**Hand-over after the customer visit**

The customer makes plastic and metal components on its own lines and wants a product of its own for schools. It has tooling capacity but few assembly hands, so it will ship loose pieces and children will do the building.

It needs a building-block coding race car: a formula-style racer of pin-and-beam pieces round a controller and one gear motor, driven from a phone. It only has to run straight, forward and back.

- **Volume and cost:** 30,000 sets a year, at no more than 20 euros each to make, without cells and tooling.
- **Storage:** the built car goes in a tray compartment of 210 x 145 x 95 mm. It weighs under 500 g with cells.
- **Fits the schools' existing set:** hole pitch 10 mm, beams 9.8 mm, round holes 6 mm with counterbores 7.6 x 1 mm, four-lobed axles 5.8 mm across. The pieces must also serve in other models.
- **Supply:** 4.5 V from AA cells, behind a closure that needs a tool.
- **Leads:** the set's leads end in USB-C plugs. Two sockets must stay free for sensors.
- **Driving:** 0.3 to 0.5 m/s on a level floor with fresh cells. It climbs a 1 in 12 ramp and passes its crest. The program must count distance in steps of 2 mm or finer.
- **Handling:** children from eight build it with their fingers, with no more than 50 N at any one joint. They lift it by the rear wing, push it along the floor and lean on it with 30 N.
- **Drop:** after a fall of 0.75 m it may come apart, but nothing may break.
- **Safety:** toy rules apply. A 70 N pull must not tear out a lead, and a blocked motor must not get hot. A teacher must be able to stop the car by hand without the phone.
- **Environment:** classrooms, including damp ones.

# The design

**What the brief asks of the drive and the frame**

At 500 g the ramp takes 0.5 x 9.81 / 12 = 0.41 N. On a 20 mm wheel radius that is 0.008 N m. With an estimated 0.006 N m for rolling, the axle needs 0.014 N m.

I take the hand load as 30 N midway over one axle. With the car's weight that is about 16 N a wheel.

**1. Motor in front, controller across the tail**

The front axle is driven. The motor lies lengthwise behind it, and the controller sits behind the motor, 50 mm along the car and 70 mm across.

- Turning the controller lengthwise adds 20 mm. The car grows from 189.8 to 209.8 mm and leaves 0.2 mm in the tray.
- Driving the rear axle puts a 27.2 mm gear under the controller. Its top would stand at 33.6 mm, but the controller's underside is at 25.1 mm. Raising everything by one hole gives 94.9 mm of height, again with nothing to spare.

The wheelbase is 12 holes, 120 mm. The motor's underside clears the floor by 5.1 mm. The ramp's crest takes 60 x 0.083 / 2 = 2.5 mm of that halfway between the axles.

**2. From 10,100 rpm to a slow walking pace**

Behind its electronics, a 130-size can motor should run free at about 10,100 rpm. With 40 mm tyres, 0.3 to 0.5 m/s means a reduction of 42 to 70.

- A worm would do it in one step, but it can lock when a child pushes the car.
- Two planetary stages give 20.25. The bevel pair would then need a driven gear of 25 teeth, 31 mm across its pitch circle, which hangs lower than the motor.
- Three equal stages give 4.5³ = 91. A 20-tooth bevel gear on a 12-tooth one brings that to 54.7. All nine planets are one piece, which serves the cost aim.

Free speed is 10,100 / 54.7 = 185 rpm, or 0.39 m/s. Estimated stall torque is 2.35 mN m x 54.7 x 0.55 = 0.07 N m at the axle, and 0.018 N m is the continuous rating. The tyres should slip at about 0.03 N m.

At stall the last carrier takes about 0.13 N m through three posts 6.75 mm off the axis: 6.4 N each. Halfway along a 1.8 mm post that gives 17 MPa. The bevel teeth carry 0.07 / 0.007 = 10 N.

Planets are PA6. Ring, pinion and carriers are POM, so unlike plastics run dry on each other. A plate centres the motor in the ring gear. The output runs in an 8.4 mm journal, which keeps the bevel gear's side load off the planets.

**3. One solid front axle, two free rear wheels**

The car runs straight, so it needs no differential. A coupler joins two half axles, and the left rail goes on with its gear before the right rail closes the axle. Axles are POM and run in the 6 mm holes of the ABS beams. Ball bearings would cost more and gain little at 185 rpm.

The front tyre's middle is 25.6 mm outside its rail. 16 N x 25.6 = 410 N mm, which on a section modulus of 15 mm³ gives 27 MPa in the axle. The coupler sees the same moment at about 7 MPa. At the rear the lever is 10.8 mm and the stress 11.5 MPa. The right rear axle is eight holes long; the left one is five.

**4. Joints for eight-year-old fingers**

Sixty hollow PA6 pins in three lengths hold the car. Their lips snap into the counterbores, with an estimated 20 N to push in and 45 N to pull out. The short ends for blind holes hold by grip and slide at about 25 N. Screws would need tools and wear out the plastic.

Wheels and bushes hold by grip. Two pads in each bore are 0.06 mm tight and spring the sleeve, while the lobes carry the torque. Bushes are ABS because PA6 swells in damp air and would lose most of that grip. The PA6 drive gear does lose it, but it is shut in between motor and coupler.

**5. Three cells between pin holes**

Three AA cells in a flat row need 43.5 mm. Blind pin holes 4.7 mm deep leave only 40.4 mm of the controller's 49.8 mm, so the middle cell lies 8.2 mm higher. Ribs stop a jolted cell before its spring-steel contact yields. One captive screw and a tongue close the door.

The board is clamped under the lid and carries four USB-C sockets, two at each end. The motor takes one.

**6. Counting, stopping and the lead**

A two-pole magnet on the motor's rear shaft passes two Hall latches a quarter turn apart. That makes 4 x 54.7 = 219 counts a wheel turn, or 0.57 mm each.

One 3 mm lead of six cores carries motor current and counts. It runs under the right rail to the rear right socket. Inside the motor a crimped stop rests on two seats. At its worst offset, 35 N on 1.4 x 4.6 mm is under 6 MPa. A resettable fuse in the motor limits the heat when it is blocked.

The middle button cuts the supply whatever the program does. The canopy covers it, so on the built car the motor's plug is the hand stop.

**Making**

- **Beams, plain axles, gears, tyres:** injection moulding in two-plate moulds; the small gears have a sunk pin gate, which takes a third plate. At 30,000 sets the tools pay off, while milling or printing about 160 pieces a set does not. Beams draft both ways from the middle and are cored between holes.
- **Blocks, frame, panels, hubs, pins, bushes, housings:** injection moulding; most need slides for cross holes or end bores.
- **Tyres:** TPE, stretched over the hubs.
- **Cell contacts:** stamped and folded spring steel, nickel plated.
- **Boards:** FR4, placed and reflowed.
- **Bought:** motor, magnet, grommet, crimp stop, lead with plug, sockets, switches, screws, cells.

**Assembly**

1. At the factory: fit plate, pinion, sensor board and magnet to the motor. Thread the lead through the case's grommet and the crimp stop, and solder it to the sensor board. Stack ring, carriers and planets in the nose. Close the unit with two screws.
2. At the factory: push the contacts into the controller base, solder the board to them and close the lid with four screws.
3. A teacher puts in the cells and screws the door shut. The child then pins cross beams, frame and rear brackets to the controller.
4. Left rail, motor with its bevel gear, right rail.
5. Nose, bonnet and canopy, then two half bushes under the wing struts, then the plug.

**Check against the brief**

- **Cost:** not costed; the sum against 20 euros is due before release. One motor, plain bearings, repeated planets and a panel used twice serve it.
- **Volume:** served by moulding; the factory hours for motor and controller have to be worked out.
- **Tray:** met, 189.8 x 129.8 x 84.9 mm in 210 x 145 x 95.
- **Mass:** to be weighed. The pieces add up to about 412 g, which is under 500 g but over my own budget of 380 g.
- **Existing set and other models:** sizes met: pitch 10, beams 9.8, holes 6 with 7.6 x 1 counterbores, axles 5.8 mm. The grip on the set's own axles is to be tried.
- **4.5 V and tool closure:** met, 3 x 1.5 V behind a screwed door.
- **Free sockets:** met, three of four, for plugs with the long 8 mm shell.
- **Phone:** open; the Bluetooth module and the boards' other chips aren't in the model yet and must be placed.
- **Speed:** about 0.35 m/s with rolling drag; to be tested.
- **Ramp:** 0.014 N m needed against 0.018 N m continuous, and 2.6 mm left at the crest; to be tested.
- **Distance steps:** met, 0.57 mm; gear play comes on top.
- **Joint force:** at most 45 N a pin, estimated. Pushed straight on, the left rail takes 2 x 20 + 2 x 25 = 90 N and the right one, with two motor pins and the coupler, 90 + 2 x 25 + 14 = 154 N, so the building guide must have them rocked on pin by pin; to be tested.
- **Lifting by the wing:** 4.9 N at the mass limit against about 12 N of grip in two half bushes, held in the middle. Held at one end, the near strut may take 4.9 x 70 / 40 = 8.6 N, over its half bush's 6 N; struts one hole longer would have room for a second half bush each. The brackets' two 25 N pins in the controller need their own sum; to be tested.
- **Leaning:** 27 MPa at the front axle with the hand in the middle, but 31 x 25.6 / 15 = 53 MPa over one wheel, close to POM's yield of about 65. A beam in place of each front bush would cut the lever to 15.6 mm; to be tested over the whole car.
- **Pushing:** the gears turn backward, and a suppressor limits the motor's voltage; to be tested.
- **Drop, lead pull, blocked motor, damp, other toy rules:** to be tested.
- **Hand stop:** pulling the plug cuts the drive. The plug sits between the rear wheel and the canopy's side, so how well a teacher can grip it on a moving car is to be tested. If it fails, the canopy needs an opening over the middle button, where its right corner block now lies.

The trade-offs I accept:

- Changing cells means taking off canopy, plug and rear wheels with their angle beams, then drawing the controller off its pins, because the rails lie under the door. Pulled straight, its four short ends take 100 N, so it must be rocked off one side at a time, at 2 x 25 N; to be tested.
- The buttons need the canopy off; for the stop button that stays open.
- The tyres slip long before the motor stalls.

design.py (build123d, millimetres) builds the pieces and their assembly, and ends with product, the parts list, where each made piece names the folder of its shop programs. Its other words: bodies: what moves as one, the first standing still; joins: how the copies of a body hold; joints: a tree, each at 0 in the pose drawn; holds_by: the pair that keeps a setting, or hand, or load; stops: copies that meet at the end of a range; couples: gears, screws, belts and cables; followers: pushed along until they touch; rolls: how it runs on the floor; cables: drawn only; order: each copy with the way it comes from, and how far; show: about six seconds of the product at work; along: threaded on before the wire is fixed; planet: wheels on a carrier; limbs: a latch, tab or flap that bends as part of its piece; yearly: how many are made in a year; spec: the ratings, loads, sizes and flows of such a product; turn: leaves its place by turning; drives: what moves each axis. Part 1 of 2:

FILE: design.py
"""Building-block coding race car: pin-and-beam pieces round a controller and one gear motor.

x runs from nose to tail, the car's left is -y, and the front axle stands at x = 0.
"""
import functools
import math

from build123d import *


# ---- The pin-and-beam system
PITCH = 10
BEAM = 9.8  # height and width of a beam
HALF = BEAM / 2
DRAFT = 1
BORE_DRAFT = 0.6
HOLE = 6  # at its waist
RECESS, RECESS_DEEP = 7.6, 1  # counterbore for a pin's collar or lips
KEY = 2.9  # between the ribs of a keyed hole
SLIT = 1  # opens a keyed hole toward its neighbour
RING = 9.6  # wall round a hole
POCKET, POCKET_NECK, POCKET_R, WEB = 7.6, 3.4, 0.4, 1.6  # coring between two holes
JUNCTION, JUNCTION_WIDE = 5.8, 6.2  # coring where the holes turn through a right angle
LAND, NOSE_LAND = 2.8, 1  # the length of a keyed hole that grips and has no draft
BLIND = 4.7  # depth of a half hole
CORED = 7.5  # the same where it cores a thick section
AXIAL = 8.4  # depth of a hole along a piece
ROUND, FLARE = 9.9, (-2, 6)  # a round end, and from where to where it flares out to the square
BEND = math.degrees(math.atan2(4, -3))  # of the bent beam
TUBE, TUBE_POCKET = 8.2, 5.6  # the coring round the frame's side holes

LOBE = 2.7  # width of the four lobes of pins and axles
PIN = 5.9
COLLAR, COLLAR_LONG = 7.4, 2
LIP, BEAD = 6.7, 6.6  # the arms strain 2.4%; a pin goes in with about 20 N and comes out with about 45
LIP_START, LIP_BACK, LIP_LEAD = 1.15, 0.3, 0.55  # a lip starts so far short of a whole pitch; ramps for coming off and going on
PIN_CORE, PIN_ARMS, PIN_SLOT, PIN_ROOT = 2.6, 4.4, 1.3, 1.2
PIN_SHORT, PIN_GRIP = 4.5, 0.06  # a short end presses on a half hole with the tips of its hollow lobes alone, and slides at about 25 N
AXLE, AXLE_SHORT, AXLE_CHAMFER = 5.8, 0.4, 0.4  # diameter; how much shorter than its holes; lead-in
AXLE_HEAD, AXLE_HEAD_HIGH, AXLE_NOTCH, AXLE_EYE = 7.4, 0.9, 1.2, 2.2
STUB = 16.6
# Two pads in a keyed bore press on opposite lobes of the axle and spring the sleeve oval; the tools hold them within 0.02.
# Once settled, the motor socket slides at 3 to 4 N, the half bush at 6, bush, hub and axle gear at 7 to 11, and the coupler at 14; the ABS bears about 15 MPa. The lobes take the torque.
GRIP, GRIP_RAMP, AXLE_PLAY = 0.06, 0.6, 0.1  # interference over the pads, their ramp, and the play everywhere else
BORE_R, LEAD_IN = 0.3, 0.5  # in the corners of a keyed bore and at its mouth
BUSH, BUSH_WAIST, BUSH_RIM, HALF_BUSH = 9, 8, 1.2, 4.8
COUPLER, COUPLER_LAND = 8.8, 10
END_PLAY = 0.15

# ---- Panels
PANEL_WIDE, PANEL_SKIN = 49.8, 1.2
PANEL_NOSE = (-2 * PITCH, -PITCH)  # the lower tube, from the upper one
PANEL_R = 29.9
CROWN, CROWN_R, CROWN_AT, CROWN_FLAT = 0.8, 20, 27, 26  # the raised field: height, radius, angle, width
PANEL_LINES = [(-17.5, -19.3), (-8.6, -5.4)]  # two fine grooves frame it: their x at the edges and in the middle
LINE_JOG, LINE_WIDE, LINE_DEEP = (12.5, 18.5), 0.5, 0.2
FOOT, FOOT_NOTCH = 31.4, 31
BONNET_ROOT, BONNET_TIP, BONNET_RAKE = -15, -64, 3  # ends of the shell, from its pin hole; the tip is cut back below
BONNET_OUT, BONNET_TOP, BONNET_R = (14.3, 7.4), (4.9, 4.1), (9.5, 8.6)  # at root and tip
BONNET_WALL = 1.3
BONNET_NOTCH, BONNET_NOTCH_Y, BONNET_NOTCH_Z = -37.5, 1.8, 1
BONNET_POST, BONNET_POST_D, BONNET_CORE = -3 * PITCH, 9.6, -9.6  # the post under the shell and a coring in the shank
TILE, TILE_HIGH, TILE_WALL = 29.8, 4.8, 1.5
TILE_FORK = 3.6  # between the cheeks of its lug

# ---- Wheels
TYRE, TYRE_WIDE, TYRE_TREAD, TYRE_CARCASS, TYRE_CROWN = 40, 13.4, 12.4, 32, 0.3
TYRE_Z, TYRE_BED = 10.6, 10.8  # its middle, from the hub's inner end; its width between the flanges
TYRE_BLOCKS, TYRE_GROOVE, TYRE_STRETCH = 20, 2.2, 0.6
HUB, HUB_FLANGE, HUB_FLANGE_WIDE, HUB_FLANGE_SLOPE, HUB_LONG = 22, 24, 1.4, 0.15, 19.8
HUB_WALL, HUB_BOSS, HUB_KEYED, HUB_GRIP_Z = 1.5, 8.8, 10, 7.5
HUB_SQUARE, HUB_SQUARE_R = 14.8, 3
AXLE_Z = TYRE / 2
FRONT_HUB_Y, REAR_HUB_Y = 39.9, 45.1  # inner faces
FRONT_AXLE_END = 54.8  # sunk in the hubs
WHEELBASE = 12  # holes

# ---- Gears
PRESSURE_ANGLE = math.radians(20)
BEVEL_MODULE, DRIVE_TEETH, AXLE_TEETH, BEVEL_BACKLASH = 1.25, 20, 12, 0.2
DRIVE_GEAR, DRIVE_GEAR_HUB, DRIVE_GEAR_RIM = 27.2, 8.4, 11.8
AXLE_GEAR, AXLE_GEAR_BACK = 17.4, 1
MODULE, SUN_TEETH, PLANET_TEETH, BACKLASH = 0.5, 12, 15, 0.08  # three planetary stages
RING_TEETH = SUN_TEETH + 2 * PLANET_TEETH
STAGE_RATIO = 1 + RING_TEETH / SUN_TEETH
ORBIT = MODULE * (SUN_TEETH + PLANET_TEETH) / 2
GEAR_WIDE, GEAR_GAP, CARRIER, CARRIER_THICK = 2.8, 0.1, 20, 1.2
GATE_SUNK = 0.5  # gate marks lie so far under the running faces: in a pocket of a gear, on a flat of a carrier's rim
GATE_POCKET, PINION_GATE, PLANET_GATE = 1.1, 1.6, 2.1  # its diameter, and its places off the axis
STAGE = GEAR_WIDE + CARRIER_THICK + 3 * GEAR_GAP
POST, RUNNING = 2, 0.2  # a planet's post, and the play of moulded bearings
RING_GEAR, EAR, SOCKET_FLOOR = 25.6, 3.7, 0.9  # the nose's four walls centre the ring within 0.03
JOURNAL, JOURNAL_PLAY = 8.4, 0.1  # the output tilts 1 degree at most and moves its planets 0.1, half of what their posts and teeth allow

# ---- Motor unit: z points forward from the seam of nose and case
WALL = 2
MOTOR, MOTOR_R, NOSE_LONG, CASE_LONG = 29.8, 4, 19.9, 39.9
MOTOR_X = 35
MOTOR_HOLES = [-5 - PITCH * n for n in range(4)]
CORNER = 10.7  # screws and ears in the corners
PLATE_Z, PLATE_THICK, PLATE_COLLAR, COLLAR_WALL = -0.8, 1.5, 3, 1.2
PLATE_PILOT, PLATE_PILOT_HIGH, PLATE_PILOT_PLAY = 23.4, 1, 0.05  # enters the ring and centres the pinion in it
PLATE_FLANGE, STACK_PLAY = 1.2, 0.2  # ring and plate have this end play, so that the seam always shuts
SEAT_Z = PLATE_Z + PLATE_THICK + 3 * STAGE + 0.4  # where the ring gear stands in the nose
CAN, CAN_FLATS, CAN_LONG, CAN_CAP, CAN_BOSS, CAN_BOSS_HIGH = 20.1, 15.1, 25, 5, 6.1, 1.5  # 130 motor
SHAFT, SHAFT_FRONT, SHAFT_REAR, TAB_X, TAB_WIDE, TAB_LONG = 2, 8.5, 6.5, 6.6, 1.2, 3.2
SHAFT_FLAT, SHAFT_GRIP = 1.7, 0.02
SENSOR_BOARD, SENSOR_FLATS, SENSOR_NOTCH, SENSOR_EYE, TAB_HOLE = 23, 16.6, 5.6, 3, 1.5
SENSOR_Z = PLATE_Z - CAN_LONG - CAN_BOSS_HIGH
MAGNET, MAGNET_LONG = 6, 3
LEAD, LEAD_DROP, GROMMET, GROMMET_FLANGE, GROMMET_NOSE = 3, 8.5, 5, 6.4, 1.2
FERRULE, FERRULE_PLAY = (10, 4.6, 3), 0.2  # twice as wide as the hole: a pull of 70 N loads its two seats with 6 MPa
FERRULE_Z = WALL + GROMMET_NOSE + 0.1 - CASE_LONG
SCREW, SCREW_LONG, SCREW_HEAD, SCREW_HEAD_HIGH = 2, 8, 3.8, 1.6
PILOT, SCREW_FREE, SCREW_WELL, SCREW_SEAT, SCREW_BOSS = 1.6, 2.2, 4.2, 2.5, 4.4

# ---- Controller: z rises from its underside
BOX_X, BOX_Y, BOX_HIGH, BOX_R = 49.8, 69.8, 29.8, 5
SEAM = 19.3
SKIRT, SKIRT_DEEP, SKIRT_PLAY = 30, 2, 0.1  # the seam steps down between the upper holes of both long walls
FLOOR = 2.4
LONG_SIDE_HOLES = [(-2, 1), (-2, 0), (-1, 0), (1, 0), (2, 0), (2, 1)]  # along the wall, row
SHORT_SIDE_HOLES = [(-1, 1), (-1, 0), (0, 0), (1, 0), (1, 1)]
SOUND_HOLE, SOUND_HOLES = 1.6, [(-13.5 + 3 * n, up) for n in range(4) for up in (7, 10)]  # in the rear wall
BOSS_WIDE = 8.2  # behind a pin hole
CASE_SCREWS = [(x * 19.3, y * 30.6) for x in (-1, 1) for y in (-1, 1)]
SPIGOT = 0.8  # of the lid's bosses in the base
CELL, CELL_LONG, CELL_NUB, CELL_NUB_HIGH = 14.3, 50.3, 5.1, 1.2  # IEC LR6 (AA)
CELLS = [(-11.8, 8.6), (0, 16.8), (11.8, 8.6)]  # the middle one lies higher to clear the pin holes
BAY_R, BAY_LONG, BAY_WALL, BAY_CORNER = 7.3, 56.4, 1, 2.5
FINGER_ROOM = (25, 18, 19.5)  # to pinch the middle cell
DOOR, DOOR_GAP, LEDGE, LEDGE_WIDE = 1.2, 0.25, 1, 28
DOOR_SCREW_X, DOOR_EAR, TONGUE, TONGUE_LONG = 21.8, 7, 8, 2
DOOR_SCREW_LONG, DOOR_NECK, DOOR_NECK_LONG, DOOR_EYE = 12, 1.4, 7, 1.7  # the eye holds the necked screw captive
KEEL_Y, KEEL_HIGH = 14, 9.4  # two ribs of the door under the middle cell
# Free, a contact's leaf stands LEAF_FREE degrees further open than drawn; a cell of 49.2 to 50.5 mm presses it in by 0.5 to 1.2 mm, with 1.7 to 4 N.
STRIP, LEAF_WIDE, LEAF_LONG, LEAF_R, LEAF_ANGLE, LEAF_FREE = 0.25, 5, 8, 1, 176, 7
LEAF_DROP, LEAF_ASIDE = 6, 1  # a leaf's root lies so far under its cell's axis, and the middle one so far from the divider
CONTACT_EDGE, CONTACT_TOPS = 16, (13.8, 20)  # the plates' outer edge, and their tops behind an outer cell and the middle one
BARB, BARB_LEAD, BARB_BACK = 0.3, 1.2, 0.4  # one on each edge of a plate bites into its groove
GROOVE, GROOVE_DEEP, GROOVE_PLAY, GUIDE = 0.35, 1.2, 0.1, 2.2  # width at the closed end; a guide stands so far off the wall
DIVIDER, DIVIDER_FOOT = (2.9, 4.1), 8  # the rib between the two contacts of one end
MINUS_STOP, PLUS_STOP = 2.8, 3.6  # a rib so far off the wall takes a jolted cell by its flat end or its shoulder, before the leaf yields
STOP_WIDE, STOP_FOOT = 2.2, 13  # the middle cell's ribs end above the outer cells
BRIDGE_TAIL, END_TAIL = (-1.2, 3), (4.8, 1.2)  # place and width of the tails that are soldered into the board
TAIL_PLAY, TAIL_SLOT, TAIL_PASSAGE = 0.3, 0.6, 1.2  # slots in the board and in the bay's roof
BOARD_X, BOARD_Y, BOARD_THICK, BOARD_Z, BOARD_NOTCH = 44.6, 65, 1, 25.2, (16.7, 27.9)
BOARD_RIB_Y, RIB = 20, 1.4
USB, USB_MOUTH, USB_TONGUE = (8.94, 3.26, 7.35), (8.34, 2.56, 6.2), (6.69, 0.7)  # USB Type-C receptacle
USB_X, USB_FACE, USB_Z = 11, 33.7, BOARD_Z - USB[1] / 2
USB_WINDOW, USB_CHAMFER = (9, 3.3, 1.3), 0.25
PLUG, PLUG_GRIP = (8.25, 2.4, 8), (11, 6, 14)  # USB Type-C plug; all four sockets are sunk behind the wall and take the kit's leads, which have the long shell
BUTTON, BUTTON_R, BUTTON_Y, BUTTON_GAP = 8.6, 2.8, 21, 0.15
BUTTON_WALL, BUTTON_PIP = 1.1, 3  # hollow below, with a pip over the switch
BUTTON_TAB, BUTTON_FLOAT = (3, 2.2, 1), 0.2  # it can lift, so that the lid never presses its switch
KEY_ARM, SPINE, SPINE_PEG, SPINE_GRIP = 13, (26, 5, 1.5), 2, 0.05  # three arms join the buttons to a spine on two pegs of the lid
LAMP_AT, LAMP_WINDOW, LAMP_SKIN = (0, -8), 10, 1.1  # the lamp glows through a thin place in the lid
BUTTON_XS = [-PITCH, 0, PITCH]
SWITCH, SWITCH_BODY, SWITCH_HIGH, SWITCH_STEM, SWITCH_TRAVEL = 5.2, 0.8, 1.5, 2, 0.25

UP = (Align.CENTER, Align.CENTER, Align.MIN)
DOWN = (Align.CENTER, Align.CENTER, Align.MAX)
X, Y, Z = Vector(1, 0, 0), Vector(0, 1, 0), Vector(0, 0, 1)
SIDES = (-1, 1)
SIDEWAYS = Rot(90, 0, 0)  # turns a row's holes from z to y


def lean(high, angle=DRAFT):
    return high * math.tan(math.radians(angle))


def polar(radius, angle):
    return radius * math.cos(angle), radius * math.sin(angle)


def tapered(section, start, end, angle=DRAFT):
    """A prism that has the section's size at z = start and narrows toward z = end."""
    with BuildPart() as prism:
        extrude(Pos(0, 0, start) * section, end - start, dir=Z)
        walls = [face for face in prism.faces() if abs(face.normal_at().Z) < 0.01]
        draft(walls, Plane((0, 0, start), z_dir=Z * (end - start)), angle)
    return prism.part


def disc(d, at=(0, 0)):
    with BuildSketch() as section:
        with Locations(at):
            Circle(d / 2)
    return section.sketch


def oblong(xs, ys, radius=0):
    with BuildSketch() as section:
        with Locations((sum(xs) / 2, sum(ys) / 2)):
            Rectangle(abs(xs[1] - xs[0]), abs(ys[1] - ys[0]))
        if radius:
            fillet(section.vertices(), radius)
    return section.sketch


def centred(wide, long, radius=0):
    return oblong((-wide / 2, wide / 2), (-long / 2, long / 2), radius)


def fluted(d, lobe):
    """The section of pins, axles and keyed holes."""
    with BuildSketch() as section:
        Rectangle(2 * d, lobe)
        Rectangle(lobe, 2 * d)
        Circle(d / 2, mode=Mode.INTERSECT)
    return section.sketch


@functools.cache
def counterbore():
    """From the face z = 0 downward."""
    return tapered(disc(RECESS), -RECESS_DEEP, RECESS_DEEP, -DRAFT)


@functools.cache
def pin_hole(keyed=False, thick=BEAM):
    """A through hole with both counterbores; a keyed one is slit toward +x."""
    with BuildSketch() as section:
        add(fluted(HOLE, KEY) if keyed else disc(HOLE))
        if keyed:
            add(oblong((0, PITCH / 2), (-SLIT / 2, SLIT / 2)))
    with BuildPart() as hole:
        add(tapered(section.sketch, 0, thick / 2 + 0.1, -BORE_DRAFT))
        with Locations((0, 0, thick / 2)):
            add(counterbore())
        mirror(about=Plane.XY)
    return hole.part


@functools.cache
def blind_hole(deep=BLIND, land=LAND):
    """A keyed hole from the face z = 0 downward."""
    with BuildPart() as hole:
        extrude(fluted(HOLE, KEY), -RECESS_DEEP - land)
        add(tapered(fluted(HOLE, KEY), -RECESS_DEEP - land, -deep, BORE_DRAFT))
        add(counterbore())
    return hole.part


@functools.cache
def pocket(deep=HALF - WEB / 2):
    """The coring on the +y side between two holes, from the face z = 0 downward."""
    with BuildSketch() as section:
        add(oblong((-PITCH / 2, PITCH / 2), (POCKET_NECK / 2, POCKET / 2)))
        with Locations((-PITCH / 2, 0), (PITCH / 2, 0)):
            Circle(RING / 2, mode=Mode.SUBTRACT)
        fillet(section.vertices(), POCKET_R)
    return tapered(section.sketch, 0.1, -deep)


@functools.cache
def junction():
    """The coring on the +x side of a hole whose neighbour lies crosswise."""
    with BuildSketch() as section:
        add(oblong((0, JUNCTION), (-JUNCTION_WIDE / 2, JUNCTION_WIDE / 2)))
        Circle(RING / 2, mode=Mode.SUBTRACT)
        fillet(section.vertices(), POCKET_R)
    return Compound([tapered(section.sketch, s * (HALF + 0.1), s * WEB / 2, BORE_DRAFT) for s in SIDES])


@functools.cache
def axle_socket(deep, land=LAND):
    """A keyed bore from z = 0 up to its mouth; two pads grip the axle over the land."""
    pad = (AXLE - GRIP) / 2
    with BuildSketch() as section:
        add(fluted(AXLE + AXLE_PLAY, LOBE + AXLE_PLAY))
        fillet(section.vertices().sort_by_distance((0, 0, 0))[4:], BORE_R)
    with BuildPart() as socket:
        extrude(section.sketch, land)
        add(tapered(section.sketch, land, deep, -BORE_DRAFT))
        add(tapered(section.sketch, deep - LEAD_IN, deep, -30))
        with BuildPart(mode=Mode.SUBTRACT):
            with BuildSketch(Plane.XZ):
                Polygon((pad, 0), (HOLE, 0), (HOLE, land + GRIP_RAMP), (pad + 2 * AXLE_PLAY, land + GRIP_RAMP), (pad, land), align=None)
            revolve(axis=Axis.Z)
            Box(LOBE + 1, 2 * PITCH, 4 * PITCH, mode=Mode.INTERSECT)
    return socket.part


def axle_bore(long, land=LAND):
    """A keyed through bore about z = 0."""
    with BuildPart() as bore:
        add(axle_socket(long / 2, land / 2))
        mirror(about=Plane.XY)
    return bore.part


def bore_row(kinds, place=Location(), thick=BEAM, corner=0):
    """Cuts a row of holes (o round, k keyed, - there already) along x, cored between; corner: the side that another arm leaves from."""
    holes = [place * Pos(n * PITCH, 0, 0) * Rot(0, 0, 180 * bool(n)) * pin_hole(kind == "k", thick) for n, kind in enumerate(kinds) if kind != "-"]
    cores = [place * Plane(((n + 0.5) * PITCH, 0, face * thick / 2), x_dir=X * side * face, z_dir=Z * face).location * pocket((thick - WEB) / 2)
             for n in range(len(kinds) - 1) for side in SIDES for face in SIDES if n or side != corner]
    add(holes + cores, mode=Mode.SUBTRACT)


def arm(holes, angle=0):
    """The outline of a row of holes that starts at the origin."""
    with BuildSketch() as outline:
        with Locations(Rot(0, 0, angle) * Pos((holes - 1) * PITCH / 2, 0)):
            SlotCenterToCenter((holes - 1) * PITCH, BEAM)
    return outline.sketch


def square_arm(last):
    """The outline of an arm that is round at the origin and has stock for round_off beyond its last hole."""
    with BuildSketch() as outline:
        add([disc(BEAM), oblong((0, last + HALF + 1), (-HALF, HALF))])
    return outline.sketch


def bar(outline, thick=BEAM):
    """A body that is drafted both ways from its middle plane."""
    with BuildPart() as body:
        add(tapered(outline, 0, thick / 2))
        mirror(about=Plane.XY)
    return body.part


def round_off(x, way=1):
    """Rounds the end of an arm along x about its last side hole."""
    with BuildPart() as corners:
        with Locations((x + way * HALF, 0, 0)):
            Box(BEAM, 2 * PITCH, 2 * PITCH)
        with Locations(Pos(x, 0, 0) * SIDEWAYS):
            Cylinder(HALF, 3 * PITCH, mode=Mode.SUBTRACT)
    add(corners.part, mode=Mode.SUBTRACT)


def flare():
    """What is left of an arm along x whose end at the origin is round."""
    with BuildPart() as body:
        with BuildSketch():
            Polygon((-PITCH, 0), (4 * PITCH, 0), (4 * PITCH, 7.1), (FLARE[1], 7.1), (FLARE[0], ROUND / 2), (-PITCH, ROUND / 2), align=None)
        revolve(axis=Axis.X)
    return Rot(45, 0, 0) * body.part


# ---- Beams and blocks
def straight_beam(row, thick=BEAM):
    with BuildPart() as beam:
        add(bar(arm(len(row)), thick))
        bore_row(row, thick=thick)
    return beam.part


def make_beam_11():
    return straight_beam("o" * 11)


def make_beam_7():
    return straight_beam("o" * 7)


def make_beam_5():
    return straight_beam("o" * 5)


def make_beam_3():
    return straight_beam("o" * 3)


def make_beam_2():
    return straight_beam("o" * 2)


def make_thin_beam_5():
    return straight_beam("koook", HALF_BUSH)


def two_armed_beam(long_row, short_row, angle):
    with BuildSketch() as outline:
        add([arm(len(long_row)), arm(len(short_row), angle)])
    with BuildPart() as beam:
        add(bar(outline.sketch))
        bore_row(long_row)
        bore_row(short_row, Rot(0, 0, angle), corner=-1 if angle <= 90 else 0)
    return beam.part


def make_angle_beam():
    return two_armed_beam("ooook", "-oo", 90)


def make_bent_beam():
    return two_armed_beam("oooook", "-ook", BEND)


def cross_block(upright, sideways):
    """Upright holes from the origin on, then side holes."""
    first, last = len(upright) * PITCH, (len(upright + sideways) - 1) * PITCH
    with BuildPart() as block:
        add(bar(square_arm(last)))
        round_off(last)
        bore_row(upright)
        bore_row(sideways, Pos(first, 0, 0) * SIDEWAYS)
        with Locations((first - PITCH, 0, 0)):
            add(junction(), mode=Mode.SUBTRACT)
    return block.part


def make_cross_block_4():
    return cross_block("ko", "ok")


def make_cross_block_3():
    return cross_block("k", "kk")


def make_rear_wing_tip():
    with BuildSketch() as outline:
        add([square_arm(2 * PITCH), arm(2, 90)])
    with BuildPart() as tip:
        add(bar(outline.sketch))
        round_off(2 * PITCH)
        bore_row("kk", Rot(0, 0, 90), corner=-1)
        bore_row("kk", Pos(PITCH, 0, 0) * SIDEWAYS)
        add(junction(), mode=Mode.SUBTRACT)
    return tip.part


def make_front_wing_tip():
    with BuildSketch() as outline:
        add([arm(3), centred(BEAM, BEAM)])
    with BuildPart() as tip:
        add(bar(outline.sketch))
        add(flare(), mode=Mode.INTERSECT)
        bore_row("kk", Pos(PITCH, 0, 0))
        with Locations(Pos(PITCH, 0, 0) * Rot(0, 0, 180)):
            add(junction(), mode=Mode.SUBTRACT)
        with Locations(Plane(-X * HALF, x_dir=Y, z_dir=-X)):
            add(blind_hole(AXIAL), mode=Mode.SUBTRACT)
    return tip.part


def corner_block(sideways):
    """An arm along x with side holes, and at its root two holes along x: a blind one and, beside it, a through one."""
    last = len(sideways) * PITCH
    with BuildSketch() as outline:
        add([oblong((-HALF, last + HALF + 1), (-HALF, HALF)), oblong((-HALF, HALF), (-HALF, PITCH + HALF))])
    with BuildPart() as envelope:
        add(flare())
        with Locations(Pos(0, PITCH, 0) * Rot(0, 90, 0)):
            Cylinder(ROUND / 2, 2 * PITCH)
        with Locations((0, PITCH / 2, 0)):
            Box(2 * PITCH, PITCH, 1.2 * PITCH)
    with BuildPart() as block:
        add(bar(outline.sketch))
        add(envelope.part, mode=Mode.INTERSECT)
        round_off(last)
        bore_row(sideways, Pos(PITCH, 0, 0) * SIDEWAYS)
        bore_row("o", Pos(0, PITCH, 0) * Rot(0, 90, 0))
        with Locations(Plane(-X * HALF, x_dir=Y, z_dir=-X)):
            add(blind_hole(AXIAL), mode=Mode.SUBTRACT)
    return block.part


def make_corner_block():
    return corner_block("ok")


def make_short_corner_block():
    return corner_block("o")


def make_u_bracket():
    with BuildSketch() as outline:
        with Locations((-2 * PITCH, 0)):
            add(arm(5))
        with Locations((-2 * PITCH, 0), (2 * PITCH, 0)):
            add(arm(2, 90))
    with BuildPart() as bracket:
        add(bar(outline.sketch))
        bore_row("ooo", Pos(-PITCH, 0, 0) * SIDEWAYS)
        for s in SIDES:
            bore_row("oo", Pos(2 * s * PITCH, 0, 0) * Rot(0, 0, 90), corner=s)
            with Locations(Pos(2 * s * PITCH, 0, 0) * Rot(0, 0, 90 + 90 * s)):
                add(junction(), mode=Mode.SUBTRACT)
    return bracket.part


FRAME_HOLES = ([Plane((x * PITCH, 2 * s * PITCH, 0), x_dir=X, z_dir=Y * s) for x in (-2, 0, 2) for s in SIDES]
               + [Plane((3 * s * PITCH, y * PITCH, 0), x_dir=Y, z_dir=X * s) for y in (-1, 0, 1) for s in SIDES])


@functools.cache
def frame_hole():
    """A side hole of the frame, cored from the outside alone."""
    with BuildPart() as hole:
        add(tapered(disc(HOLE), -HALF, HALF, -BORE_DRAFT))
        with Locations((0, 0, HALF)):
            add(counterbore())
    return hole.part


def make_frame():
    with BuildSketch() as window:
        add(centred(6 * PITCH - BEAM, 4 * PITCH - BEAM, 1))
        for hole in FRAME_HOLES:  # a channel inside each side hole takes the pin's lips
            with Locations(hole.origin - hole.z_dir * HALF):
                Rectangle(*((RECESS, 2 * RECESS_DEEP) if hole.z_dir.Y else (2 * RECESS_DEEP, RECESS)))
    with BuildSketch() as gap:
        Rectangle(2 * PITCH, TUBE_POCKET)
        with Locations((-PITCH, 0), (PITCH, 0)):
            Circle(RING / 2, mode=Mode.SUBTRACT)
        fillet(gap.vertices(), POCKET_R)
    with BuildPart() as coring:
        add([tapered(gap.sketch, s * (HALF + 0.1), s * WEB) for s in SIDES])
        Cylinder(TUBE / 2, PITCH, rotation=(90, 0, 0), mode=Mode.SUBTRACT)
    with BuildPart() as frame:
        add(bar(centred(6 * PITCH + BEAM, 4 * PITCH + BEAM, HALF)))
        add([tapered(window.sketch, 0, s * BEAM, -DRAFT) for s in SIDES], mode=Mode.SUBTRACT)
        with GridLocations(2 * PITCH, 4 * PITCH, 4, 2):
            add(pin_hole(), mode=Mode.SUBTRACT)
        with GridLocations(2 * PITCH, 4 * PITCH, 3, 2):
            add(coring.part, mode=Mode.SUBTRACT)
        with Locations(*FRAME_HOLES):
            add(frame_hole(), mode=Mode.SUBTRACT)
        with Locations(*[Plane((s * (3 * PITCH + HALF), y * PITCH, 0), x_dir=Y * way, z_dir=X * s) for s in SIDES for y in (-0.5, 0.5) for way in SIDES]):
            add(pocket(), mode=Mode.SUBTRACT)
    return frame.part


# ---- Panels
PANEL_CENTRE = (0, HALF - PANEL_R)
PANEL_RIB = PANEL_NOSE[0] + HALF


def panel_profile():
    nose_x, nose_z = PANEL_NOSE
    slope = math.atan2(nose_z - PANEL_CENTRE[1], nose_x)
    brow = Vector(*PANEL_NOSE) + Vector(*polar(HALF, slope))
    with BuildSketch() as profile:
        with BuildLine():
            RadiusArc(brow, (0, HALF), PANEL_R)
            ThreePointArc((0, HALF), (HALF, 0), (0, -HALF))
            Polyline((0, -HALF), (PANEL_RIB + lean(HALF), -HALF), (PANEL_RIB, nose_z))
            ThreePointArc((PANEL_RIB, nose_z), (nose_x, nose_z - HALF), brow)
        make_face()
    return profile.sketch


def make_curved_panel():
    nose_x, nose_z = PANEL_NOSE
    with BuildSketch() as hollows:
        with Locations(PANEL_CENTRE):
            Circle(PANEL_R - PANEL_SKIN)
        add(oblong((nose_x - 2, 0), (nose_z, HALF)), mode=Mode.INTERSECT)
        add(oblong((PANEL_RIB - PANEL_SKIN, PITCH), (-2 * PITCH, PANEL_SKIN - HALF)), mode=Mode.SUBTRACT)
        add(oblong((PANEL_RIB - PANEL_SKIN, PANEL_RIB), (-2 * PITCH, HALF)), mode=Mode.SUBTRACT)
        with Locations((0, 0), PANEL_NOSE):
            Circle(RING / 2, mode=Mode.SUBTRACT)
        fillet(hollows.vertices(), POCKET_R)
    ends = [Plane(Y * s * PANEL_WIDE / 2, x_dir=X, z_dir=-Y) for s in SIDES]
    crown_axis = Vector(*PANEL_CENTRE) + Vector(*polar(PANEL_R + CROWN - CROWN_R, math.radians(90 + CROWN_AT)))
    with BuildPart() as crown:
        with BuildSketch(Plane((crown_axis.X, 0, crown_axis.Y), x_dir=-X, z_dir=Z)):
            edge = CROWN_R - CROWN + 0.1
            Polygon((0, -PANEL_WIDE / 2), (0, PANEL_WIDE / 2), (-edge, PANEL_WIDE / 2), (-CROWN_R, CROWN_FLAT / 2), (-CROWN_R, -CROWN_FLAT / 2), (-edge, -PANEL_WIDE / 2), align=None)
        revolve(axis=Axis((crown_axis.X, 0, crown_axis.Y), Y))
        with Locations(Pos(0, 0, PANEL_CENTRE[1]) * SIDEWAYS):
            Cylinder(PANEL_R - PANEL_SKIN / 4, 2 * PANEL_WIDE, mode=Mode.SUBTRACT)
    with BuildPart() as grooves:
        with BuildSketch(Plane.XY.offset(-HALF)):
            for edge, middle in PANEL_LINES:
                half = [(middle, LINE_JOG[0]), (edge, LINE_JOG[1]), (edge, PANEL_WIDE / 2 + 1)]
                line = [(x, -y) for x, y in half[::-1]] + half
                Polygon([(x + LINE_WIDE / 2, y) for x, y in line] + [(x - LINE_WIDE / 2, y) for x, y in line[::-1]], align=None)
        extrude(amount=2 * PITCH)
        with Locations(Pos(0, 0, PANEL_CENTRE[1]) * SIDEWAYS):
            Cylinder(PANEL_R - LINE_DEEP, 2 * PANEL_WIDE, mode=Mode.SUBTRACT)
    foot = centred(BEAM - 0.1, FOOT, HALF - 0.1)
    with BuildSketch() as notches:
        add(oblong((-PITCH, 0), (-FOOT_NOTCH / 2, FOOT_NOTCH / 2)))
        add([foot, centred(2 * PITCH, FOOT - BEAM + 1)], mode=Mode.SUBTRACT)
        fillet(notches.vertices().group_by(Axis.X)[-1], POCKET_R + 0.1)
    with BuildPart() as panel:
        extrude(Plane.XZ * panel_profile(), PANEL_WIDE / 2, both=True)
        add(crown.part)
        add(grooves.part, mode=Mode.SUBTRACT)
        with Locations((nose_x, 0, 0)):  # a foot that stands on the wing
            add([tapered(notch, nose_z - HALF, nose_z, BORE_DRAFT) for notch in notches.faces()], mode=Mode.SUBTRACT)
            add(tapered(foot, nose_z, nose_z - HALF))
        for s, end in zip(SIDES, ends):
            with Locations(end):
                add([tapered(hollow, 0, s * (PANEL_WIDE - WEB) / 2, BORE_DRAFT) for hollow in hollows.faces().sort_by(SortBy.AREA)[-2:]], mode=Mode.SUBTRACT)
            with Locations(*[Plane((x, s * PANEL_WIDE / 2, z), x_dir=X, z_dir=Y * s) for x, z in ((0, 0), PANEL_NOSE)]):
                add(blind_hole(AXIAL), mode=Mode.SUBTRACT)
        with Locations(Pos(0, 0, HALF), *[Plane((HALF, s * PITCH, 0), x_dir=Y, z_dir=X) for s in SIDES],
                       *[Plane((nose_x, y * PITCH, nose_z - HALF), x_dir=X, z_dir=-Z) for y in (-1, 0, 1)]):
            add(blind_hole(CORED, LAND / 2), mode=Mode.SUBTRACT)
    return panel.part


def bonnet_hull(inset=0):
    """The left bonnet shell, filled; with an inset, the room under it, open below, in front and toward the stripe."""
    with BuildPart() as hull:
        for x, out, top, radius in zip((BONNET_ROOT, BONNET_TIP), BONNET_OUT, BONNET_TOP, BONNET_R):
            with BuildSketch(Plane.YZ.offset(x)) as section:
                add(oblong((inset - out, HALF), (-HALF - inset, top - inset)))
                fillet(section.vertices().group_by(Axis.Y)[-1].sort_by(Axis.X)[0], radius - inset)
        loft(ruled=True)
        add(tapered(oblong((BONNET_TIP + 0.05, BONNET_ROOT - inset - 0.05), (-2 * PITCH, PITCH)), -HALF - 2, PITCH), mode=Mode.INTERSECT)
    return hull.part


def bonnet_notch():
    return tapered(oblong((BONNET_NOTCH, BONNET_ROOT + 1), (BONNET_NOTCH_Y, PITCH)), BONNET_NOTCH_Z, BEAM, -DRAFT)


def make_left_bonnet():
    with BuildPart() as shank:
        add(tapered(oblong((BONNET_ROOT - 1, PITCH + HALF), (-HALF, HALF)), -HALF, HALF, BORE_DRAFT))
        with BuildPart(mode=Mode.INTERSECT):
            with Locations((BONNET_ROOT + HALF, 0, 0)):
                add(flare())
            Box(5 * PITCH, 2 * PITCH, PITCH, align=DOWN)
    with BuildPart() as bonnet:
        add(bonnet_hull())
        add(bonnet_hull(BONNET_WALL), mode=Mode.SUBTRACT)
        add(tapered(disc(BONNET_POST_D, (BONNET_POST, 0)), -HALF, HALF - BONNET_WALL + 0.1, -BORE_DRAFT))
        add(tapered(oblong((BONNET_POST, BONNET_ROOT - 0.5), (-RIB / 2, RIB / 2)), HALF - BONNET_WALL + 0.1, -HALF, BORE_DRAFT))
        add(bonnet_notch(), mode=Mode.SUBTRACT)
        with BuildSketch(Plane.XZ):
            Polygon((BONNET_TIP - 1, HALF), (BONNET_TIP + 0.1, HALF), (BONNET_TIP + BONNET_RAKE, -HALF), (BONNET_TIP - 1, -HALF), align=None)
        extrude(amount=2 * PITCH, both=True, mode=Mode.SUBTRACT)
        add(shank.part)
        bore_row("oo", SIDEWAYS)
        with Locations(Plane((BONNET_POST, 0, -HALF), x_dir=X, z_dir=-Z)):
            add(blind_hole(), mode=Mode.SUBTRACT)
        with Locations(Plane((BONNET_CORE, 0, -HALF), x_dir=X, z_dir=-Z)):
            add(blind_hole(CORED, 0), mode=Mode.SUBTRACT)
    return bonnet.part


def make_right_bonnet():
    with BuildPart() as bonnet:
        add(mirror(make_left_bonnet(), Plane.XZ, mode=Mode.PRIVATE))
    return bonnet.part


TILE_Z = PITCH - HALF


def make_tile():
    ceiling = TILE_Z + TILE_HIGH - TILE_WALL
    with BuildPart() as tile:
        add(tapered(centred(TILE, TILE, 0.4), TILE_Z, TILE_Z + TILE_HIGH))
        fillet(tile.edges().group_by(Axis.Z)[-1], 0.25)
        add(tapered(centred(TILE - 2 * TILE_WALL, TILE - 2 * TILE_WALL, 0.5), TILE_Z, ceiling), mode=Mode.SUBTRACT)
        add(tapered(centred(BEAM, BEAM), ceiling + 0.1, 0, BORE_DRAFT))  # the lug
        Cylinder(HALF - lean(ceiling + 0.1, BORE_DRAFT), BEAM - 2 * lean(ceiling + 0.1, BORE_DRAFT), rotation=(90, 0, 0))
        add(tapered(centred(PITCH + 1, TILE_FORK), ceiling, -HALF, -BORE_DRAFT), mode=Mode.SUBTRACT)
        bore_row("o", SIDEWAYS)
    return tile.part


# ---- Pins, axles and bushes
def pin(ends):
    """A hollow pin with its collar at the origin; ends: the holes that it passes toward +z and -z, 0 for a short end."""
    with BuildSketch() as core:
        add(fluted(PIN_ARMS, PIN_SLOT))
        Circle(PIN_CORE / 2)
    with BuildPart() as body:
        Cylinder(COLLAR / 2, COLLAR_LONG)
        for holes, way in zip(ends, (1, -1)):
            long = holes * PITCH - 0.2 if holes else PIN_SHORT
            d = PIN if holes else HOLE + PIN_GRIP
            with BuildPart(mode=Mode.PRIVATE) as end:
                with BuildSketch(Plane.XZ):
                    Polygon((0, 0), (d / 2, 0), (d / 2, long - 0.3), (d / 2 - 0.3, long), (0, long), align=None)
                revolve(axis=Axis.Z)
                extrude(fluted(COLLAR, LOBE), long, mode=Mode.INTERSECT)
                if holes:
                    with BuildPart():
                        with BuildSketch(Plane.XZ):
                            for n in range(1, holes + 1):  # a lip at the tip, and a bead between two holes
                                start, stop = n * PITCH - LIP_START, min(n * PITCH + LIP_START, long)
                                crest = (LIP if n == holes else BEAD) / 2
                                Polygon((0, start), (d / 2, start), (crest, start + LIP_BACK), (crest, stop - LIP_LEAD), (d / 2, stop), (0, stop), align=None)
                        revolve(axis=Axis.Z)
                        Box(PITCH, LOBE, 6 * PITCH, mode=Mode.INTERSECT)
                    extrude(Plane.XZ * oblong((-PIN_SLOT / 2, PIN_SLOT / 2), (PIN_ROOT, long + 1), POCKET_R), HALF, both=True, mode=Mode.SUBTRACT)
            add(end.part, rotation=(0, 90 - 90 * way, 0))
        extrude(core.sketch, 3 * PITCH, both=True, mode=Mode.SUBTRACT)
    return body.part


def make_pin_15():
    return pin((1, 0))


def make_pin_20():
    return pin((1, 1))


def make_pin_30():
    return pin((2, 1))


def axle(long, headed=False):
    """An axle from z = 0 downward."""
    r, c = AXLE / 2, AXLE_CHAMFER
    with BuildPart() as rod:
        with BuildSketch(Plane.XZ):
            Polygon((0, 0), (0, -long), (r - c, -long), (r, c - long), (r, -c), (r - c, 0), align=None)
        revolve(axis=Axis.Z)
        extrude(fluted(PITCH, LOBE), -long, mode=Mode.INTERSECT)
        if headed:
            with BuildSketch():
                Circle(AXLE_HEAD / 2)
                with PolarLocations(AXLE_HEAD / 2, 4, 45):
                    Circle(AXLE_NOTCH / 2 + 0.2, mode=Mode.SUBTRACT)
            extrude(amount=-AXLE_HEAD_HIGH)
            add(tapered(disc(AXLE_EYE), 0, -AXLE_EYE), mode=Mode.SUBTRACT)
    return rod.part


def make_stub_axle():
    return axle(STUB)


def make_axle_5():
    return axle(5 * PITCH - AXLE_SHORT)


def make_axle_6():
    return axle(6 * PITCH - AXLE_SHORT)


def make_headed_axle_5():
    return axle(5 * PITCH - AXLE_SHORT, True)


def make_headed_axle_8():
    return axle(8 * PITCH - AXLE_SHORT, True)


def bush(long):
    rim, waist, end = BUSH / 2, BUSH_WAIST / 2, long / 2
    with BuildPart() as body:
        with BuildSketch(Plane.XZ):
            Polygon((0, 0), (waist, 0), (waist, end - BUSH_RIM - 0.7), (rim, end - BUSH_RIM), (rim, end - 0.2), (rim - 0.2, end), (0, end), align=None)
            mirror(about=Plane.XZ)
        revolve(axis=Axis.Z)
        add(axle_bore(long, long - 2 * (LEAD_IN + GRIP_RAMP + 0.1)), mode=Mode.SUBTRACT)
    return body.part


def make_bush():
    return bush(BEAM)


def make_half_bush():
    return bush(HALF_BUSH)


def make_coupler():
    with BuildPart() as coupler:
        Cylinder(COUPLER / 2, PITCH + BEAM)
        chamfer(coupler.edges().filter_by(GeomType.CIRCLE), 0.3)
        add(axle_bore(PITCH + BEAM, COUPLER_LAND), mode=Mode.SUBTRACT)
    return coupler.part


# ---- Wheels
def make_hub():
    rim, flange, bed = HUB / 2, HUB_FLANGE / 2, TYRE_BED / 2
    side = bed + HUB_FLANGE_WIDE
    with BuildPart() as hub:
        with BuildSketch(Plane.XZ):
            half = [(rim, bed), (flange, bed + HUB_FLANGE_SLOPE), (flange - 0.05, side - 0.25), (flange - 0.3, side), (0, side)]
            Polygon([(r, TYRE_Z - z) for r, z in half[::-1]] + [(r, TYRE_Z + z) for r, z in half], align=None)
        revolve(axis=Axis.Z)
        add(tapered(centred(HUB_SQUARE, HUB_SQUARE, HUB_SQUARE_R), TYRE_Z + side, HUB_LONG))
        fillet(hub.edges().group_by(Axis.Z)[-1], 0.3)
        deep = TYRE_Z + side - HUB_WALL
        add(tapered(disc(HUB - 2 * HUB_WALL), TYRE_Z - side, deep, BORE_DRAFT), mode=Mode.SUBTRACT)  # the drum is hollow from the inside
        add(tapered(disc(HUB_BOSS), 0, deep + 0.1, -BORE_DRAFT))
        with Locations((0, 0, HUB_GRIP_Z)):  # an axle may enter from either side
            add([axle_socket(HUB_LONG - HUB_GRIP_Z, LAND / 2), Rot(180, 0, 0) * axle_socket(HUB_GRIP_Z, LAND / 2)], mode=Mode.SUBTRACT)
        add(tapered(disc(HOLE), HUB_KEYED, HUB_LONG, -BORE_DRAFT), mode=Mode.SUBTRACT)
        with Locations((0, 0, HUB_LONG)):
            add(counterbore(), mode=Mode.SUBTRACT)
    return hub.part


def make_tyre():
    bore, top, side = (HUB - TYRE_STRETCH) / 2, TYRE / 2, TYRE_WIDE / 2
    groove = tapered(oblong((TYRE_CARCASS / 2, top + 1), (-TYRE_GROOVE / 2, TYRE_GROOVE / 2)), 0, side + 1, -DRAFT)
    with BuildPart() as tyre:
        with BuildSketch(Plane.XZ):
            Polygon((bore, 0), (top, 0), (top - lean(TYRE_TREAD / 4), TYRE_TREAD / 4), (top - TYRE_CROWN, TYRE_TREAD / 2), (TYRE_CARCASS / 2 - 1, side), (HUB_FLANGE / 2 + 0.1, side),
                    (HUB_FLANGE / 2 + 0.1, TYRE_BED / 2 + HUB_FLANGE_SLOPE), (bore + lean(TYRE_BED / 2 - LAND, BORE_DRAFT), TYRE_BED / 2), (bore, LAND), align=None)
            mirror(about=Plane.XZ)
        revolve(axis=Axis.Z)
        with PolarLocations(0, TYRE_BLOCKS, 180 / TYRE_BLOCKS):
            add(groove, mode=Mode.SUBTRACT)
        with PolarLocations(0, TYRE_BLOCKS):  # the two rows of blocks are staggered
            add(groove, rotation=(180, 0, 0), mode=Mode.SUBTRACT)
    return tyre.part


# ---- Gears
def flank(teeth, module, thinner, addendum=0.9, dedendum=1.2):
    """Radius and half angle of an involute tooth: at its root, and at three points of the working flank."""
    pitch = teeth * module / 2
    base, root, tip = pitch * math.cos(PRESSURE_ANGLE), pitch - dedendum * module, pitch + addendum * module
    involute = lambda r: math.tan(a := math.acos(min(base / r, 1))) - a
    half = lambda r: (math.pi * module / 2 - thinner) / (2 * pitch) + involute(pitch) - involute(r)
    start = max(base, root)
    return [(r, half(r)) for r in (root, start, (start + tip) / 2, tip)]


def toothed(teeth, points):
    """A gear's outline, with a tooth on the x axis."""
    step = 2 * math.pi / teeth
    with BuildSketch() as outline:
        with BuildLine():
            for n in range(teeth):
                rising, falling, following = ([polar(r, k * step + way * half) for r, half in points] for k, way in ((n, -1), (n, 1), (n + 1, -1)))
                for side in (rising, falling):
                    ThreePointArc(*side[1:])
                    if points[1][0] > points[0][0]:
                        Line(*side[:2])
                Line(rising[-1], falling[-1])
                Line(falling[0], following[0])
        make_face()
    return outline.sketch


def bevel_section(teeth, mate, z):
    """A straight bevel gear's outline at z from the apex of its cone."""
    cone = math.atan2(teeth, mate)
    virtual, slant = teeth / math.cos(cone), BEVEL_MODULE * math.hypot(teeth, mate) / 2
    points = [(z * math.tan(cone + math.atan((r - virtual * BEVEL_MODULE / 2) / slant)), half / math.cos(cone)) for r, half in flank(virtual, BEVEL_MODULE, BEVEL_BACKLASH / 2)]
    return toothed(teeth, points)


def make_drive_gear():
    """Double bevel gear; the apex of each cone is one pitch from its middle."""
    heel = AXLE_TEETH * BEVEL_MODULE / 2
    sections = [Pos(0, 0, PITCH - z) * bevel_section(DRIVE_TEETH, AXLE_TEETH, z) for z in (heel, PITCH - HALF)]
    with BuildPart() as gear:
        loft(sections, ruled=True)
        extrude(sections[0], heel - PITCH)
        Cylinder(DRIVE_GEAR / 2, 2 * PITCH, mode=Mode.INTERSECT)
        with BuildSketch(Plane.XZ):
            Polygon((DRIVE_GEAR_HUB / 2, HALF), (DRIVE_GEAR_HUB / 2 + 0.1, WEB / 2), (DRIVE_GEAR_RIM / 2 - 0.1, WEB / 2), (DRIVE_GEAR_RIM / 2, HALF), align=None)
        revolve(axis=Axis.Z, mode=Mode.SUBTRACT)
        mirror(about=Plane.XY)
        add(axle_bore(BEAM), rotation=(0, 0, -180 / DRIVE_TEETH), mode=Mode.SUBTRACT)
    return gear.part


AXLE_GEAR_Y = 2 * PITCH - HALF - END_PLAY - HALF_BUSH / 2  # its middle, from the apex


def make_axle_gear():
    back = AXLE_GEAR_BACK - HALF_BUSH / 2
    sections = [Pos(0, 0, z) * bevel_section(AXLE_TEETH, DRIVE_TEETH, AXLE_GEAR_Y - z) for z in (back, HALF_BUSH / 2)]
    with BuildPart() as gear:
        loft(sections, ruled=True)
        Cylinder(AXLE_GEAR / 2, PITCH, mode=Mode.INTERSECT)
        with Locations((0, 0, back)):
            Cylinder(AXLE_GEAR / 2, AXLE_GEAR_BACK, align=DOWN)
        add(axle_bore(HALF_BUSH, LAND / 2), mode=Mode.SUBTRACT)
    return gear.part


def spur(teeth):
    return toothed(teeth, flank(teeth, MODULE, BACKLASH / 2))


def shaft_flat():
    return oblong((SHAFT_FLAT - SHAFT / 2, SHAFT), (-SHAFT, SHAFT))


def make_pinion():
    with BuildPart() as pinion:
        extrude(spur(SUN_TEETH), GEAR_WIDE)
        with BuildSketch():
            Circle((SHAFT - SHAFT_GRIP) / 2)
            add(shaft_flat(), mode=Mode.SUBTRACT)
        extrude(amount=GEAR_WIDE, mode=Mode.SUBTRACT)
        extrude(disc(GATE_POCKET, (PINION_GATE, 0)), GATE_SUNK, mode=Mode.SUBTRACT)
    return pinion.part


def make_planet():
    with BuildPart() as planet:
        extrude(spur(PLANET_TEETH), GEAR_WIDE)
        Cylinder(POST / 2, GEAR_WIDE, align=UP, mode=Mode.SUBTRACT)
        extrude(disc(GATE_POCKET, (PLANET_GATE, 0)), GATE_SUNK, mode=Mode.SUBTRACT)
    return planet.part


def carrier_plate():
    with BuildPart() as plate:
        Cylinder(CARRIER / 2, CARRIER_THICK, align=UP)
        extrude(oblong((CARRIER / 2 - GATE_SUNK, CARRIER), (-CARRIER, CARRIER)), CARRIER_THICK, mode=Mode.SUBTRACT)
        with PolarLocations(ORBIT, 3):
            Cylinder((POST - RUNNING) / 2, GEAR_WIDE + GEAR_GAP, align=DOWN)
        chamfer(plate.edges().group_by(Axis.Z)[0], 0.2)
    return plate.part


def make_sun_carrier():
    with BuildPart() as carrier:
        add(carrier_plate())
        extrude(Pos(0, 0, CARRIER_THICK) * spur(SUN_TEETH), GEAR_WIDE + 2 * GEAR_GAP)
        Cylinder((SHAFT + RUNNING) / 2, PITCH, mode=Mode.SUBTRACT)
    return carrier.part


STAGE_Z = [PLATE_Z + PLATE_THICK + 2 * GEAR_GAP + n * STAGE for n in range(3)]  # undersides of the planets
CARRIER_Z = [z + GEAR_WIDE + GEAR_GAP for z in STAGE_Z]
OUTPUT_LONG = NOSE_LONG - CARRIER_Z[2]


def make_output_carrier():
    with BuildPart() as carrier:
        add(carrier_plate())
        add(tapered(disc(JOURNAL), CARRIER_THICK, OUTPUT_LONG, BORE_DRAFT))
        with Locations((0, 0, SOCKET_FLOOR)):  # the floor keeps an axle off the gears
            add(axle_socket(OUTPUT_LONG - SOCKET_FLOOR, LAND / 2), mode=Mode.SUBTRACT)
    return carrier.part


# ---- Motor unit
MOTOR_SCREWS = [(CORNER, CORNER), (-CORNER, -CORNER)]
RING_Z = PLATE_Z + PLATE_THICK - PLATE_PILOT_HIGH  # its rear end
RING_LONG = SEAT_Z - RING_Z
ROOM = MOTOR - 2 * WALL


def eared():
    """The outline of ring gear and motor plate: two ears key them in the corners that have no screw."""
    with BuildSketch() as outline:
        Circle(RING_GEAR / 2)
        SlotCenterToCenter(2 * math.hypot(CORNER, CORNER), EAR, rotation=-45)
    return outline.sketch


def make_ring_gear():
    with BuildPart() as ring:
        add([tapered(eared(), 0, s * RING_LONG / 2, BORE_DRAFT) for s in SIDES])
        extrude(toothed(RING_TEETH, flank(RING_TEETH, MODULE, -BACKLASH / 2, 1.15, 0.7)), RING_LONG, both=True, mode=Mode.SUBTRACT)
        with Locations((0, 0, -RING_LONG / 2)):
            Cylinder(PLATE_PILOT / 2, PLATE_PILOT_HIGH + GEAR_GAP, align=UP, mode=Mode.SUBTRACT)
    return ring.part


def can_section(grow=0):
    with BuildSketch() as section:
        Circle(CAN / 2 + grow)
        Rectangle(2 * CAN, CAN_FLATS + 2 * grow, mode=Mode.INTERSECT)
    return section.sketch

def make_motor_plate():
    with BuildPart() as plate:
        with BuildSketch(Plane.XY.offset(RING_Z - PLATE_Z)):  # the flange, notched for the case's strips
            add(eared())
            Rectangle(BOSS_WIDE + 1, MOTOR, mode=Mode.SUBTRACT)
        extrude(amount=-PLATE_FLANGE)
        Cylinder((PLATE_PILOT - PLATE_PILOT_PLAY) / 2, PLATE_THICK, align=UP)
        chamfer(plate.edges().group_by(Axis.Z)[-1], 0.3)
        extrude(can_section(COLLAR_WALL), -PLATE_COLLAR + 0.1)
        extrude(can_section(-0.03), -PLATE_COLLAR, mode=Mode.SUBTRACT)
        Cylinder((CAN_BOSS + 0.1) / 2, PITCH, mode=Mode.SUBTRACT)
    return plate.part


def corner_post(x, y, inner, reach):
    """A post round a screw at (x, y) that fills its corner of a housing."""
    sx, sy = math.copysign(1, x), math.copysign(1, y)
    with BuildSketch() as section:
        add(oblong((x - sx * inner, x + sx * reach[0]), (y - sy * inner, y + sy * reach[1])))
        chamfer(section.vertices().sort_by_distance((0, 0, 0))[-1], min(reach) * 0.6)
        fillet(section.vertices().sort_by_distance((0, 0, 0))[0], inner)
    return section.sketch


def make_motor_nose():
    ceiling = NOSE_LONG - WALL
    with BuildSketch() as bosses:
        Circle(JOURNAL / 2 + WALL)
        Rectangle(ROOM + 1, BOSS_WIDE)
        Rectangle(BOSS_WIDE, ROOM + 1)
    with BuildPart() as nose:
        add(tapered(centred(MOTOR, MOTOR, MOTOR_R), 0, NOSE_LONG, BORE_DRAFT))
        chamfer(nose.edges().group_by(Axis.Z)[-1], 0.5)
        add(tapered(centred(ROOM, ROOM, MOTOR_R - WALL), 0, ceiling, BORE_DRAFT), mode=Mode.SUBTRACT)
        add(tapered(bosses.sketch, SEAT_Z, ceiling + 0.1, -BORE_DRAFT))
        for x, y in MOTOR_SCREWS:
            add(tapered(corner_post(x, y, SCREW_BOSS / 2, (3, 3)), 0, ceiling + 0.1, -BORE_DRAFT))
            add(tapered(disc(PILOT + 0.05, (x, y)), 0, SCREW_LONG, BORE_DRAFT), mode=Mode.SUBTRACT)
        add(tapered(disc(JOURNAL + JOURNAL_PLAY), SEAT_Z, NOSE_LONG, BORE_DRAFT), mode=Mode.SUBTRACT)
        with Locations((0, 0, NOSE_LONG)):
            with PolarLocations(PITCH, 4):
                add(blind_hole(BLIND, NOSE_LAND), mode=Mode.SUBTRACT)
    return nose.part


def make_motor_case():
    floor, strip = WALL - CASE_LONG, MOTOR / 2 - BLIND - 1
    ledge_z = RING_Z - PLATE_FLANGE - STACK_PLAY
    stop_z = PLATE_Z - CAN_LONG - STACK_PLAY - 0.1
    wide, thick, long = FERRULE
    cheek = wide / 2 + FERRULE_PLAY
    with BuildPart() as case:
        add(tapered(centred(MOTOR, MOTOR, MOTOR_R), 0, -CASE_LONG, BORE_DRAFT))
        fillet(case.edges().group_by(Axis.Z)[0], 1)
        add(tapered(centred(ROOM, ROOM, MOTOR_R - WALL), 0, floor, BORE_DRAFT), mode=Mode.SUBTRACT)
        for s in SIDES:  # a strip behind the pin holes, and a rib that stops the motor
            add(tapered(oblong((-BOSS_WIDE / 2, BOSS_WIDE / 2), (s * strip, s * (ROOM / 2 + 0.2))), PLATE_Z - STACK_PLAY, floor - 0.1, -BORE_DRAFT))
            add(tapered(oblong((-RIB / 2, RIB / 2), (s * (SENSOR_NOTCH + 0.4), s * strip)), stop_z, floor - 0.1, -BORE_DRAFT))
        for s in SIDES:  # beside the grommet, a seat takes the ferrule's pull and a cheek its twist
            across = (-ROOM / 2 - 0.2, thick / 2 - LEAD_DROP)
            add(tapered(oblong(across, (s * (GROMMET_FLANGE / 2 + FERRULE_PLAY), s * (cheek + 0.5))), FERRULE_Z, floor - 0.1, -BORE_DRAFT))
            add(tapered(oblong(across, (s * cheek, s * (cheek + RIB))), FERRULE_Z + long, floor - 0.1, -BORE_DRAFT))
        for x, y in MOTOR_SCREWS:
            add(tapered(corner_post(x, y, SCREW_BOSS / 2, (3, 3)), 0, ledge_z - 0.3, -BORE_DRAFT))
            add(tapered(corner_post(x, y, SCREW_WELL / 2 + 1, (2.6, 2.6)), ledge_z, floor - 0.1, -BORE_DRAFT))
            add(tapered(disc(SCREW_WELL, (x, y)), -SCREW_SEAT, -CASE_LONG, -BORE_DRAFT), mode=Mode.SUBTRACT)
            with Locations((x, y, 0)):
                Cylinder(SCREW_FREE / 2, 2 * SCREW_SEAT + 1, mode=Mode.SUBTRACT)
        with Locations(*[Plane((0, s * MOTOR / 2, z), x_dir=X, z_dir=Y * s) for s in SIDES for z in MOTOR_HOLES]):
            add(blind_hole(), mode=Mode.SUBTRACT)
        with Locations(*[Plane((0, s * MOTOR / 2, z - PITCH / 2), x_dir=Z * way, z_dir=Y * s) for s in SIDES for z in MOTOR_HOLES[:-1] for way in SIDES]):
            add(pocket(RECESS_DEEP), mode=Mode.SUBTRACT)
        with Locations((-LEAD_DROP, 0, -CASE_LONG)):
            Cylinder(GROMMET / 2, WALL + 0.1, align=UP, mode=Mode.SUBTRACT)
    return case.part


def make_motor_can():
    with BuildPart() as can:
        extrude(can_section(), CAN_CAP - CAN_LONG)
        fillet(can.faces().sort_by(Axis.Z)[-1].edges(), 0.6)
        extrude(Pos(0, 0, CAN_CAP - CAN_LONG) * can_section(-0.5), -CAN_CAP)
        with Locations((0, 0, -CAN_LONG / 2)):
            Cylinder(CAN_BOSS / 2, CAN_LONG + 2 * CAN_BOSS_HIGH)
        with Locations(*[(s * TAB_X, 0, -CAN_LONG) for s in SIDES]):
            Box(0.4, TAB_WIDE, TAB_LONG, align=DOWN)
        Cylinder(SHAFT / 2 + 0.02, 3 * CAN_LONG, mode=Mode.SUBTRACT)
    return can.part


def make_motor_shaft():
    with BuildPart() as shaft:
        with Locations((0, 0, SHAFT_FRONT)):
            Cylinder(SHAFT / 2, SHAFT_FRONT + CAN_LONG + SHAFT_REAR, align=DOWN)
        chamfer(shaft.edges().filter_by(GeomType.CIRCLE), 0.2)
        extrude(Pos(0, 0, STAGE_Z[0] - PLATE_Z) * shaft_flat(), SHAFT_FRONT, mode=Mode.SUBTRACT)
    return shaft.part


def make_magnet():
    with BuildPart() as magnet:
        Cylinder(MAGNET / 2, MAGNET_LONG, align=UP)
        Cylinder(SHAFT / 2 + 0.02, MAGNET_LONG, align=UP, mode=Mode.SUBTRACT)
    return magnet.part


def sensor_outline():
    with BuildSketch() as outline:
        Circle(SENSOR_BOARD / 2)
        Rectangle(SENSOR_BOARD + 1, SENSOR_FLATS, mode=Mode.INTERSECT)
        for s in SIDES:
            add(oblong((-RIB, RIB), (s * SENSOR_NOTCH, s * SENSOR_FLATS), 0.6), mode=Mode.SUBTRACT)
        Circle(SENSOR_EYE / 2, mode=Mode.SUBTRACT)
    return outline.sketch


def make_sensor_board():
    with BuildPart() as board:
        extrude(sensor_outline(), BOARD_THICK)
        with Locations(*[(s * TAB_X, 0, 0) for s in SIDES]):
            Cylinder(TAB_HOLE / 2, PITCH, mode=Mode.SUBTRACT)
    return board.part


def make_grommet():
    with BuildPart() as grommet:
        with BuildSketch(Plane.XZ):
            bore, neck, flange = LEAD / 2, GROMMET / 2, GROMMET_FLANGE / 2
            Polygon((bore, -2), (neck, -2), (flange, -1), (flange, 0), (neck, 0), (neck, WALL), (flange, WALL), (neck, WALL + GROMMET_NOSE), (bore, WALL + GROMMET_NOSE), align=None)
        revolve(axis=Axis.Z)
    return grommet.part


def make_ferrule():  # crimped on the sheath, it lies on two seats of the case
    wide, thick, long = FERRULE
    with BuildPart() as ferrule:
        extrude(centred(thick, wide, 0.8), long)
        Cylinder(LEAD / 2, long, align=UP, mode=Mode.SUBTRACT)
    return ferrule.part


def make_screw():
    with BuildPart() as screw:
        with BuildSketch(Plane.XZ):
            Polygon((0, -SCREW_LONG), (0.2, -SCREW_LONG), (SCREW / 2, 1.6 - SCREW_LONG), (SCREW / 2, 0), (SCREW_HEAD / 2, 0), (SCREW_HEAD / 2, 0.9), (1.3, SCREW_HEAD_HIGH), (0, SCREW_HEAD_HIGH), align=None)
        revolve(axis=Axis.Z)
        extrude(Pos(0, 0, SCREW_HEAD_HIGH) * fluted(2.1, 0.5), -1, mode=Mode.SUBTRACT)
    return screw.part


def make_door_screw():
    with BuildPart() as screw:
        with BuildSketch(Plane.XZ):
            neck = DOOR_NECK / 2
            Polygon((0, -DOOR_SCREW_LONG), (0.5, -DOOR_SCREW_LONG), (SCREW / 2, 0.8 - DOOR_SCREW_LONG), (SCREW / 2, -DOOR_NECK_LONG), (neck, -DOOR_NECK_LONG),
                    (neck, neck - SCREW), (SCREW, 0), (0, 0), align=None)
        revolve(axis=Axis.Z)
        extrude(fluted(2.1, 0.5), -0.8, mode=Mode.SUBTRACT)
    return screw.part


# ---- Controller
BAY_X = CELLS[2][0] + BAY_R
HOOK_X = -BAY_X - BAY_WALL - 0.3  # edge of the lip that the door's tongue lies on
TAIL_Y = BAY_LONG / 2 - lean(BOARD_Z, BORE_DRAFT) - STRIP / 2
TAILS = [(s * x, s * TAIL_Y, wide) for s in SIDES for x, wide in (BRIDGE_TAIL, END_TAIL)]
SOCKETS = [(x * USB_X, s) for s in SIDES for x in SIDES]
BOARD_RIBS = [oblong((x * (BOARD_X / 2 - 2), x * BOARD_X / 2), (y * BOARD_RIB_Y - RIB / 2, y * BOARD_RIB_Y + RIB / 2)) for x in SIDES for y in SIDES]


def bay_plan(grow=0):
    with BuildSketch() as plan:
        Rectangle(2 * (BAY_X + grow + 0.5), BAY_LONG + 2 * grow)
        chamfer(plan.vertices(), BAY_CORNER + 0.5 + 0.6 * grow)
    return plan.sketch
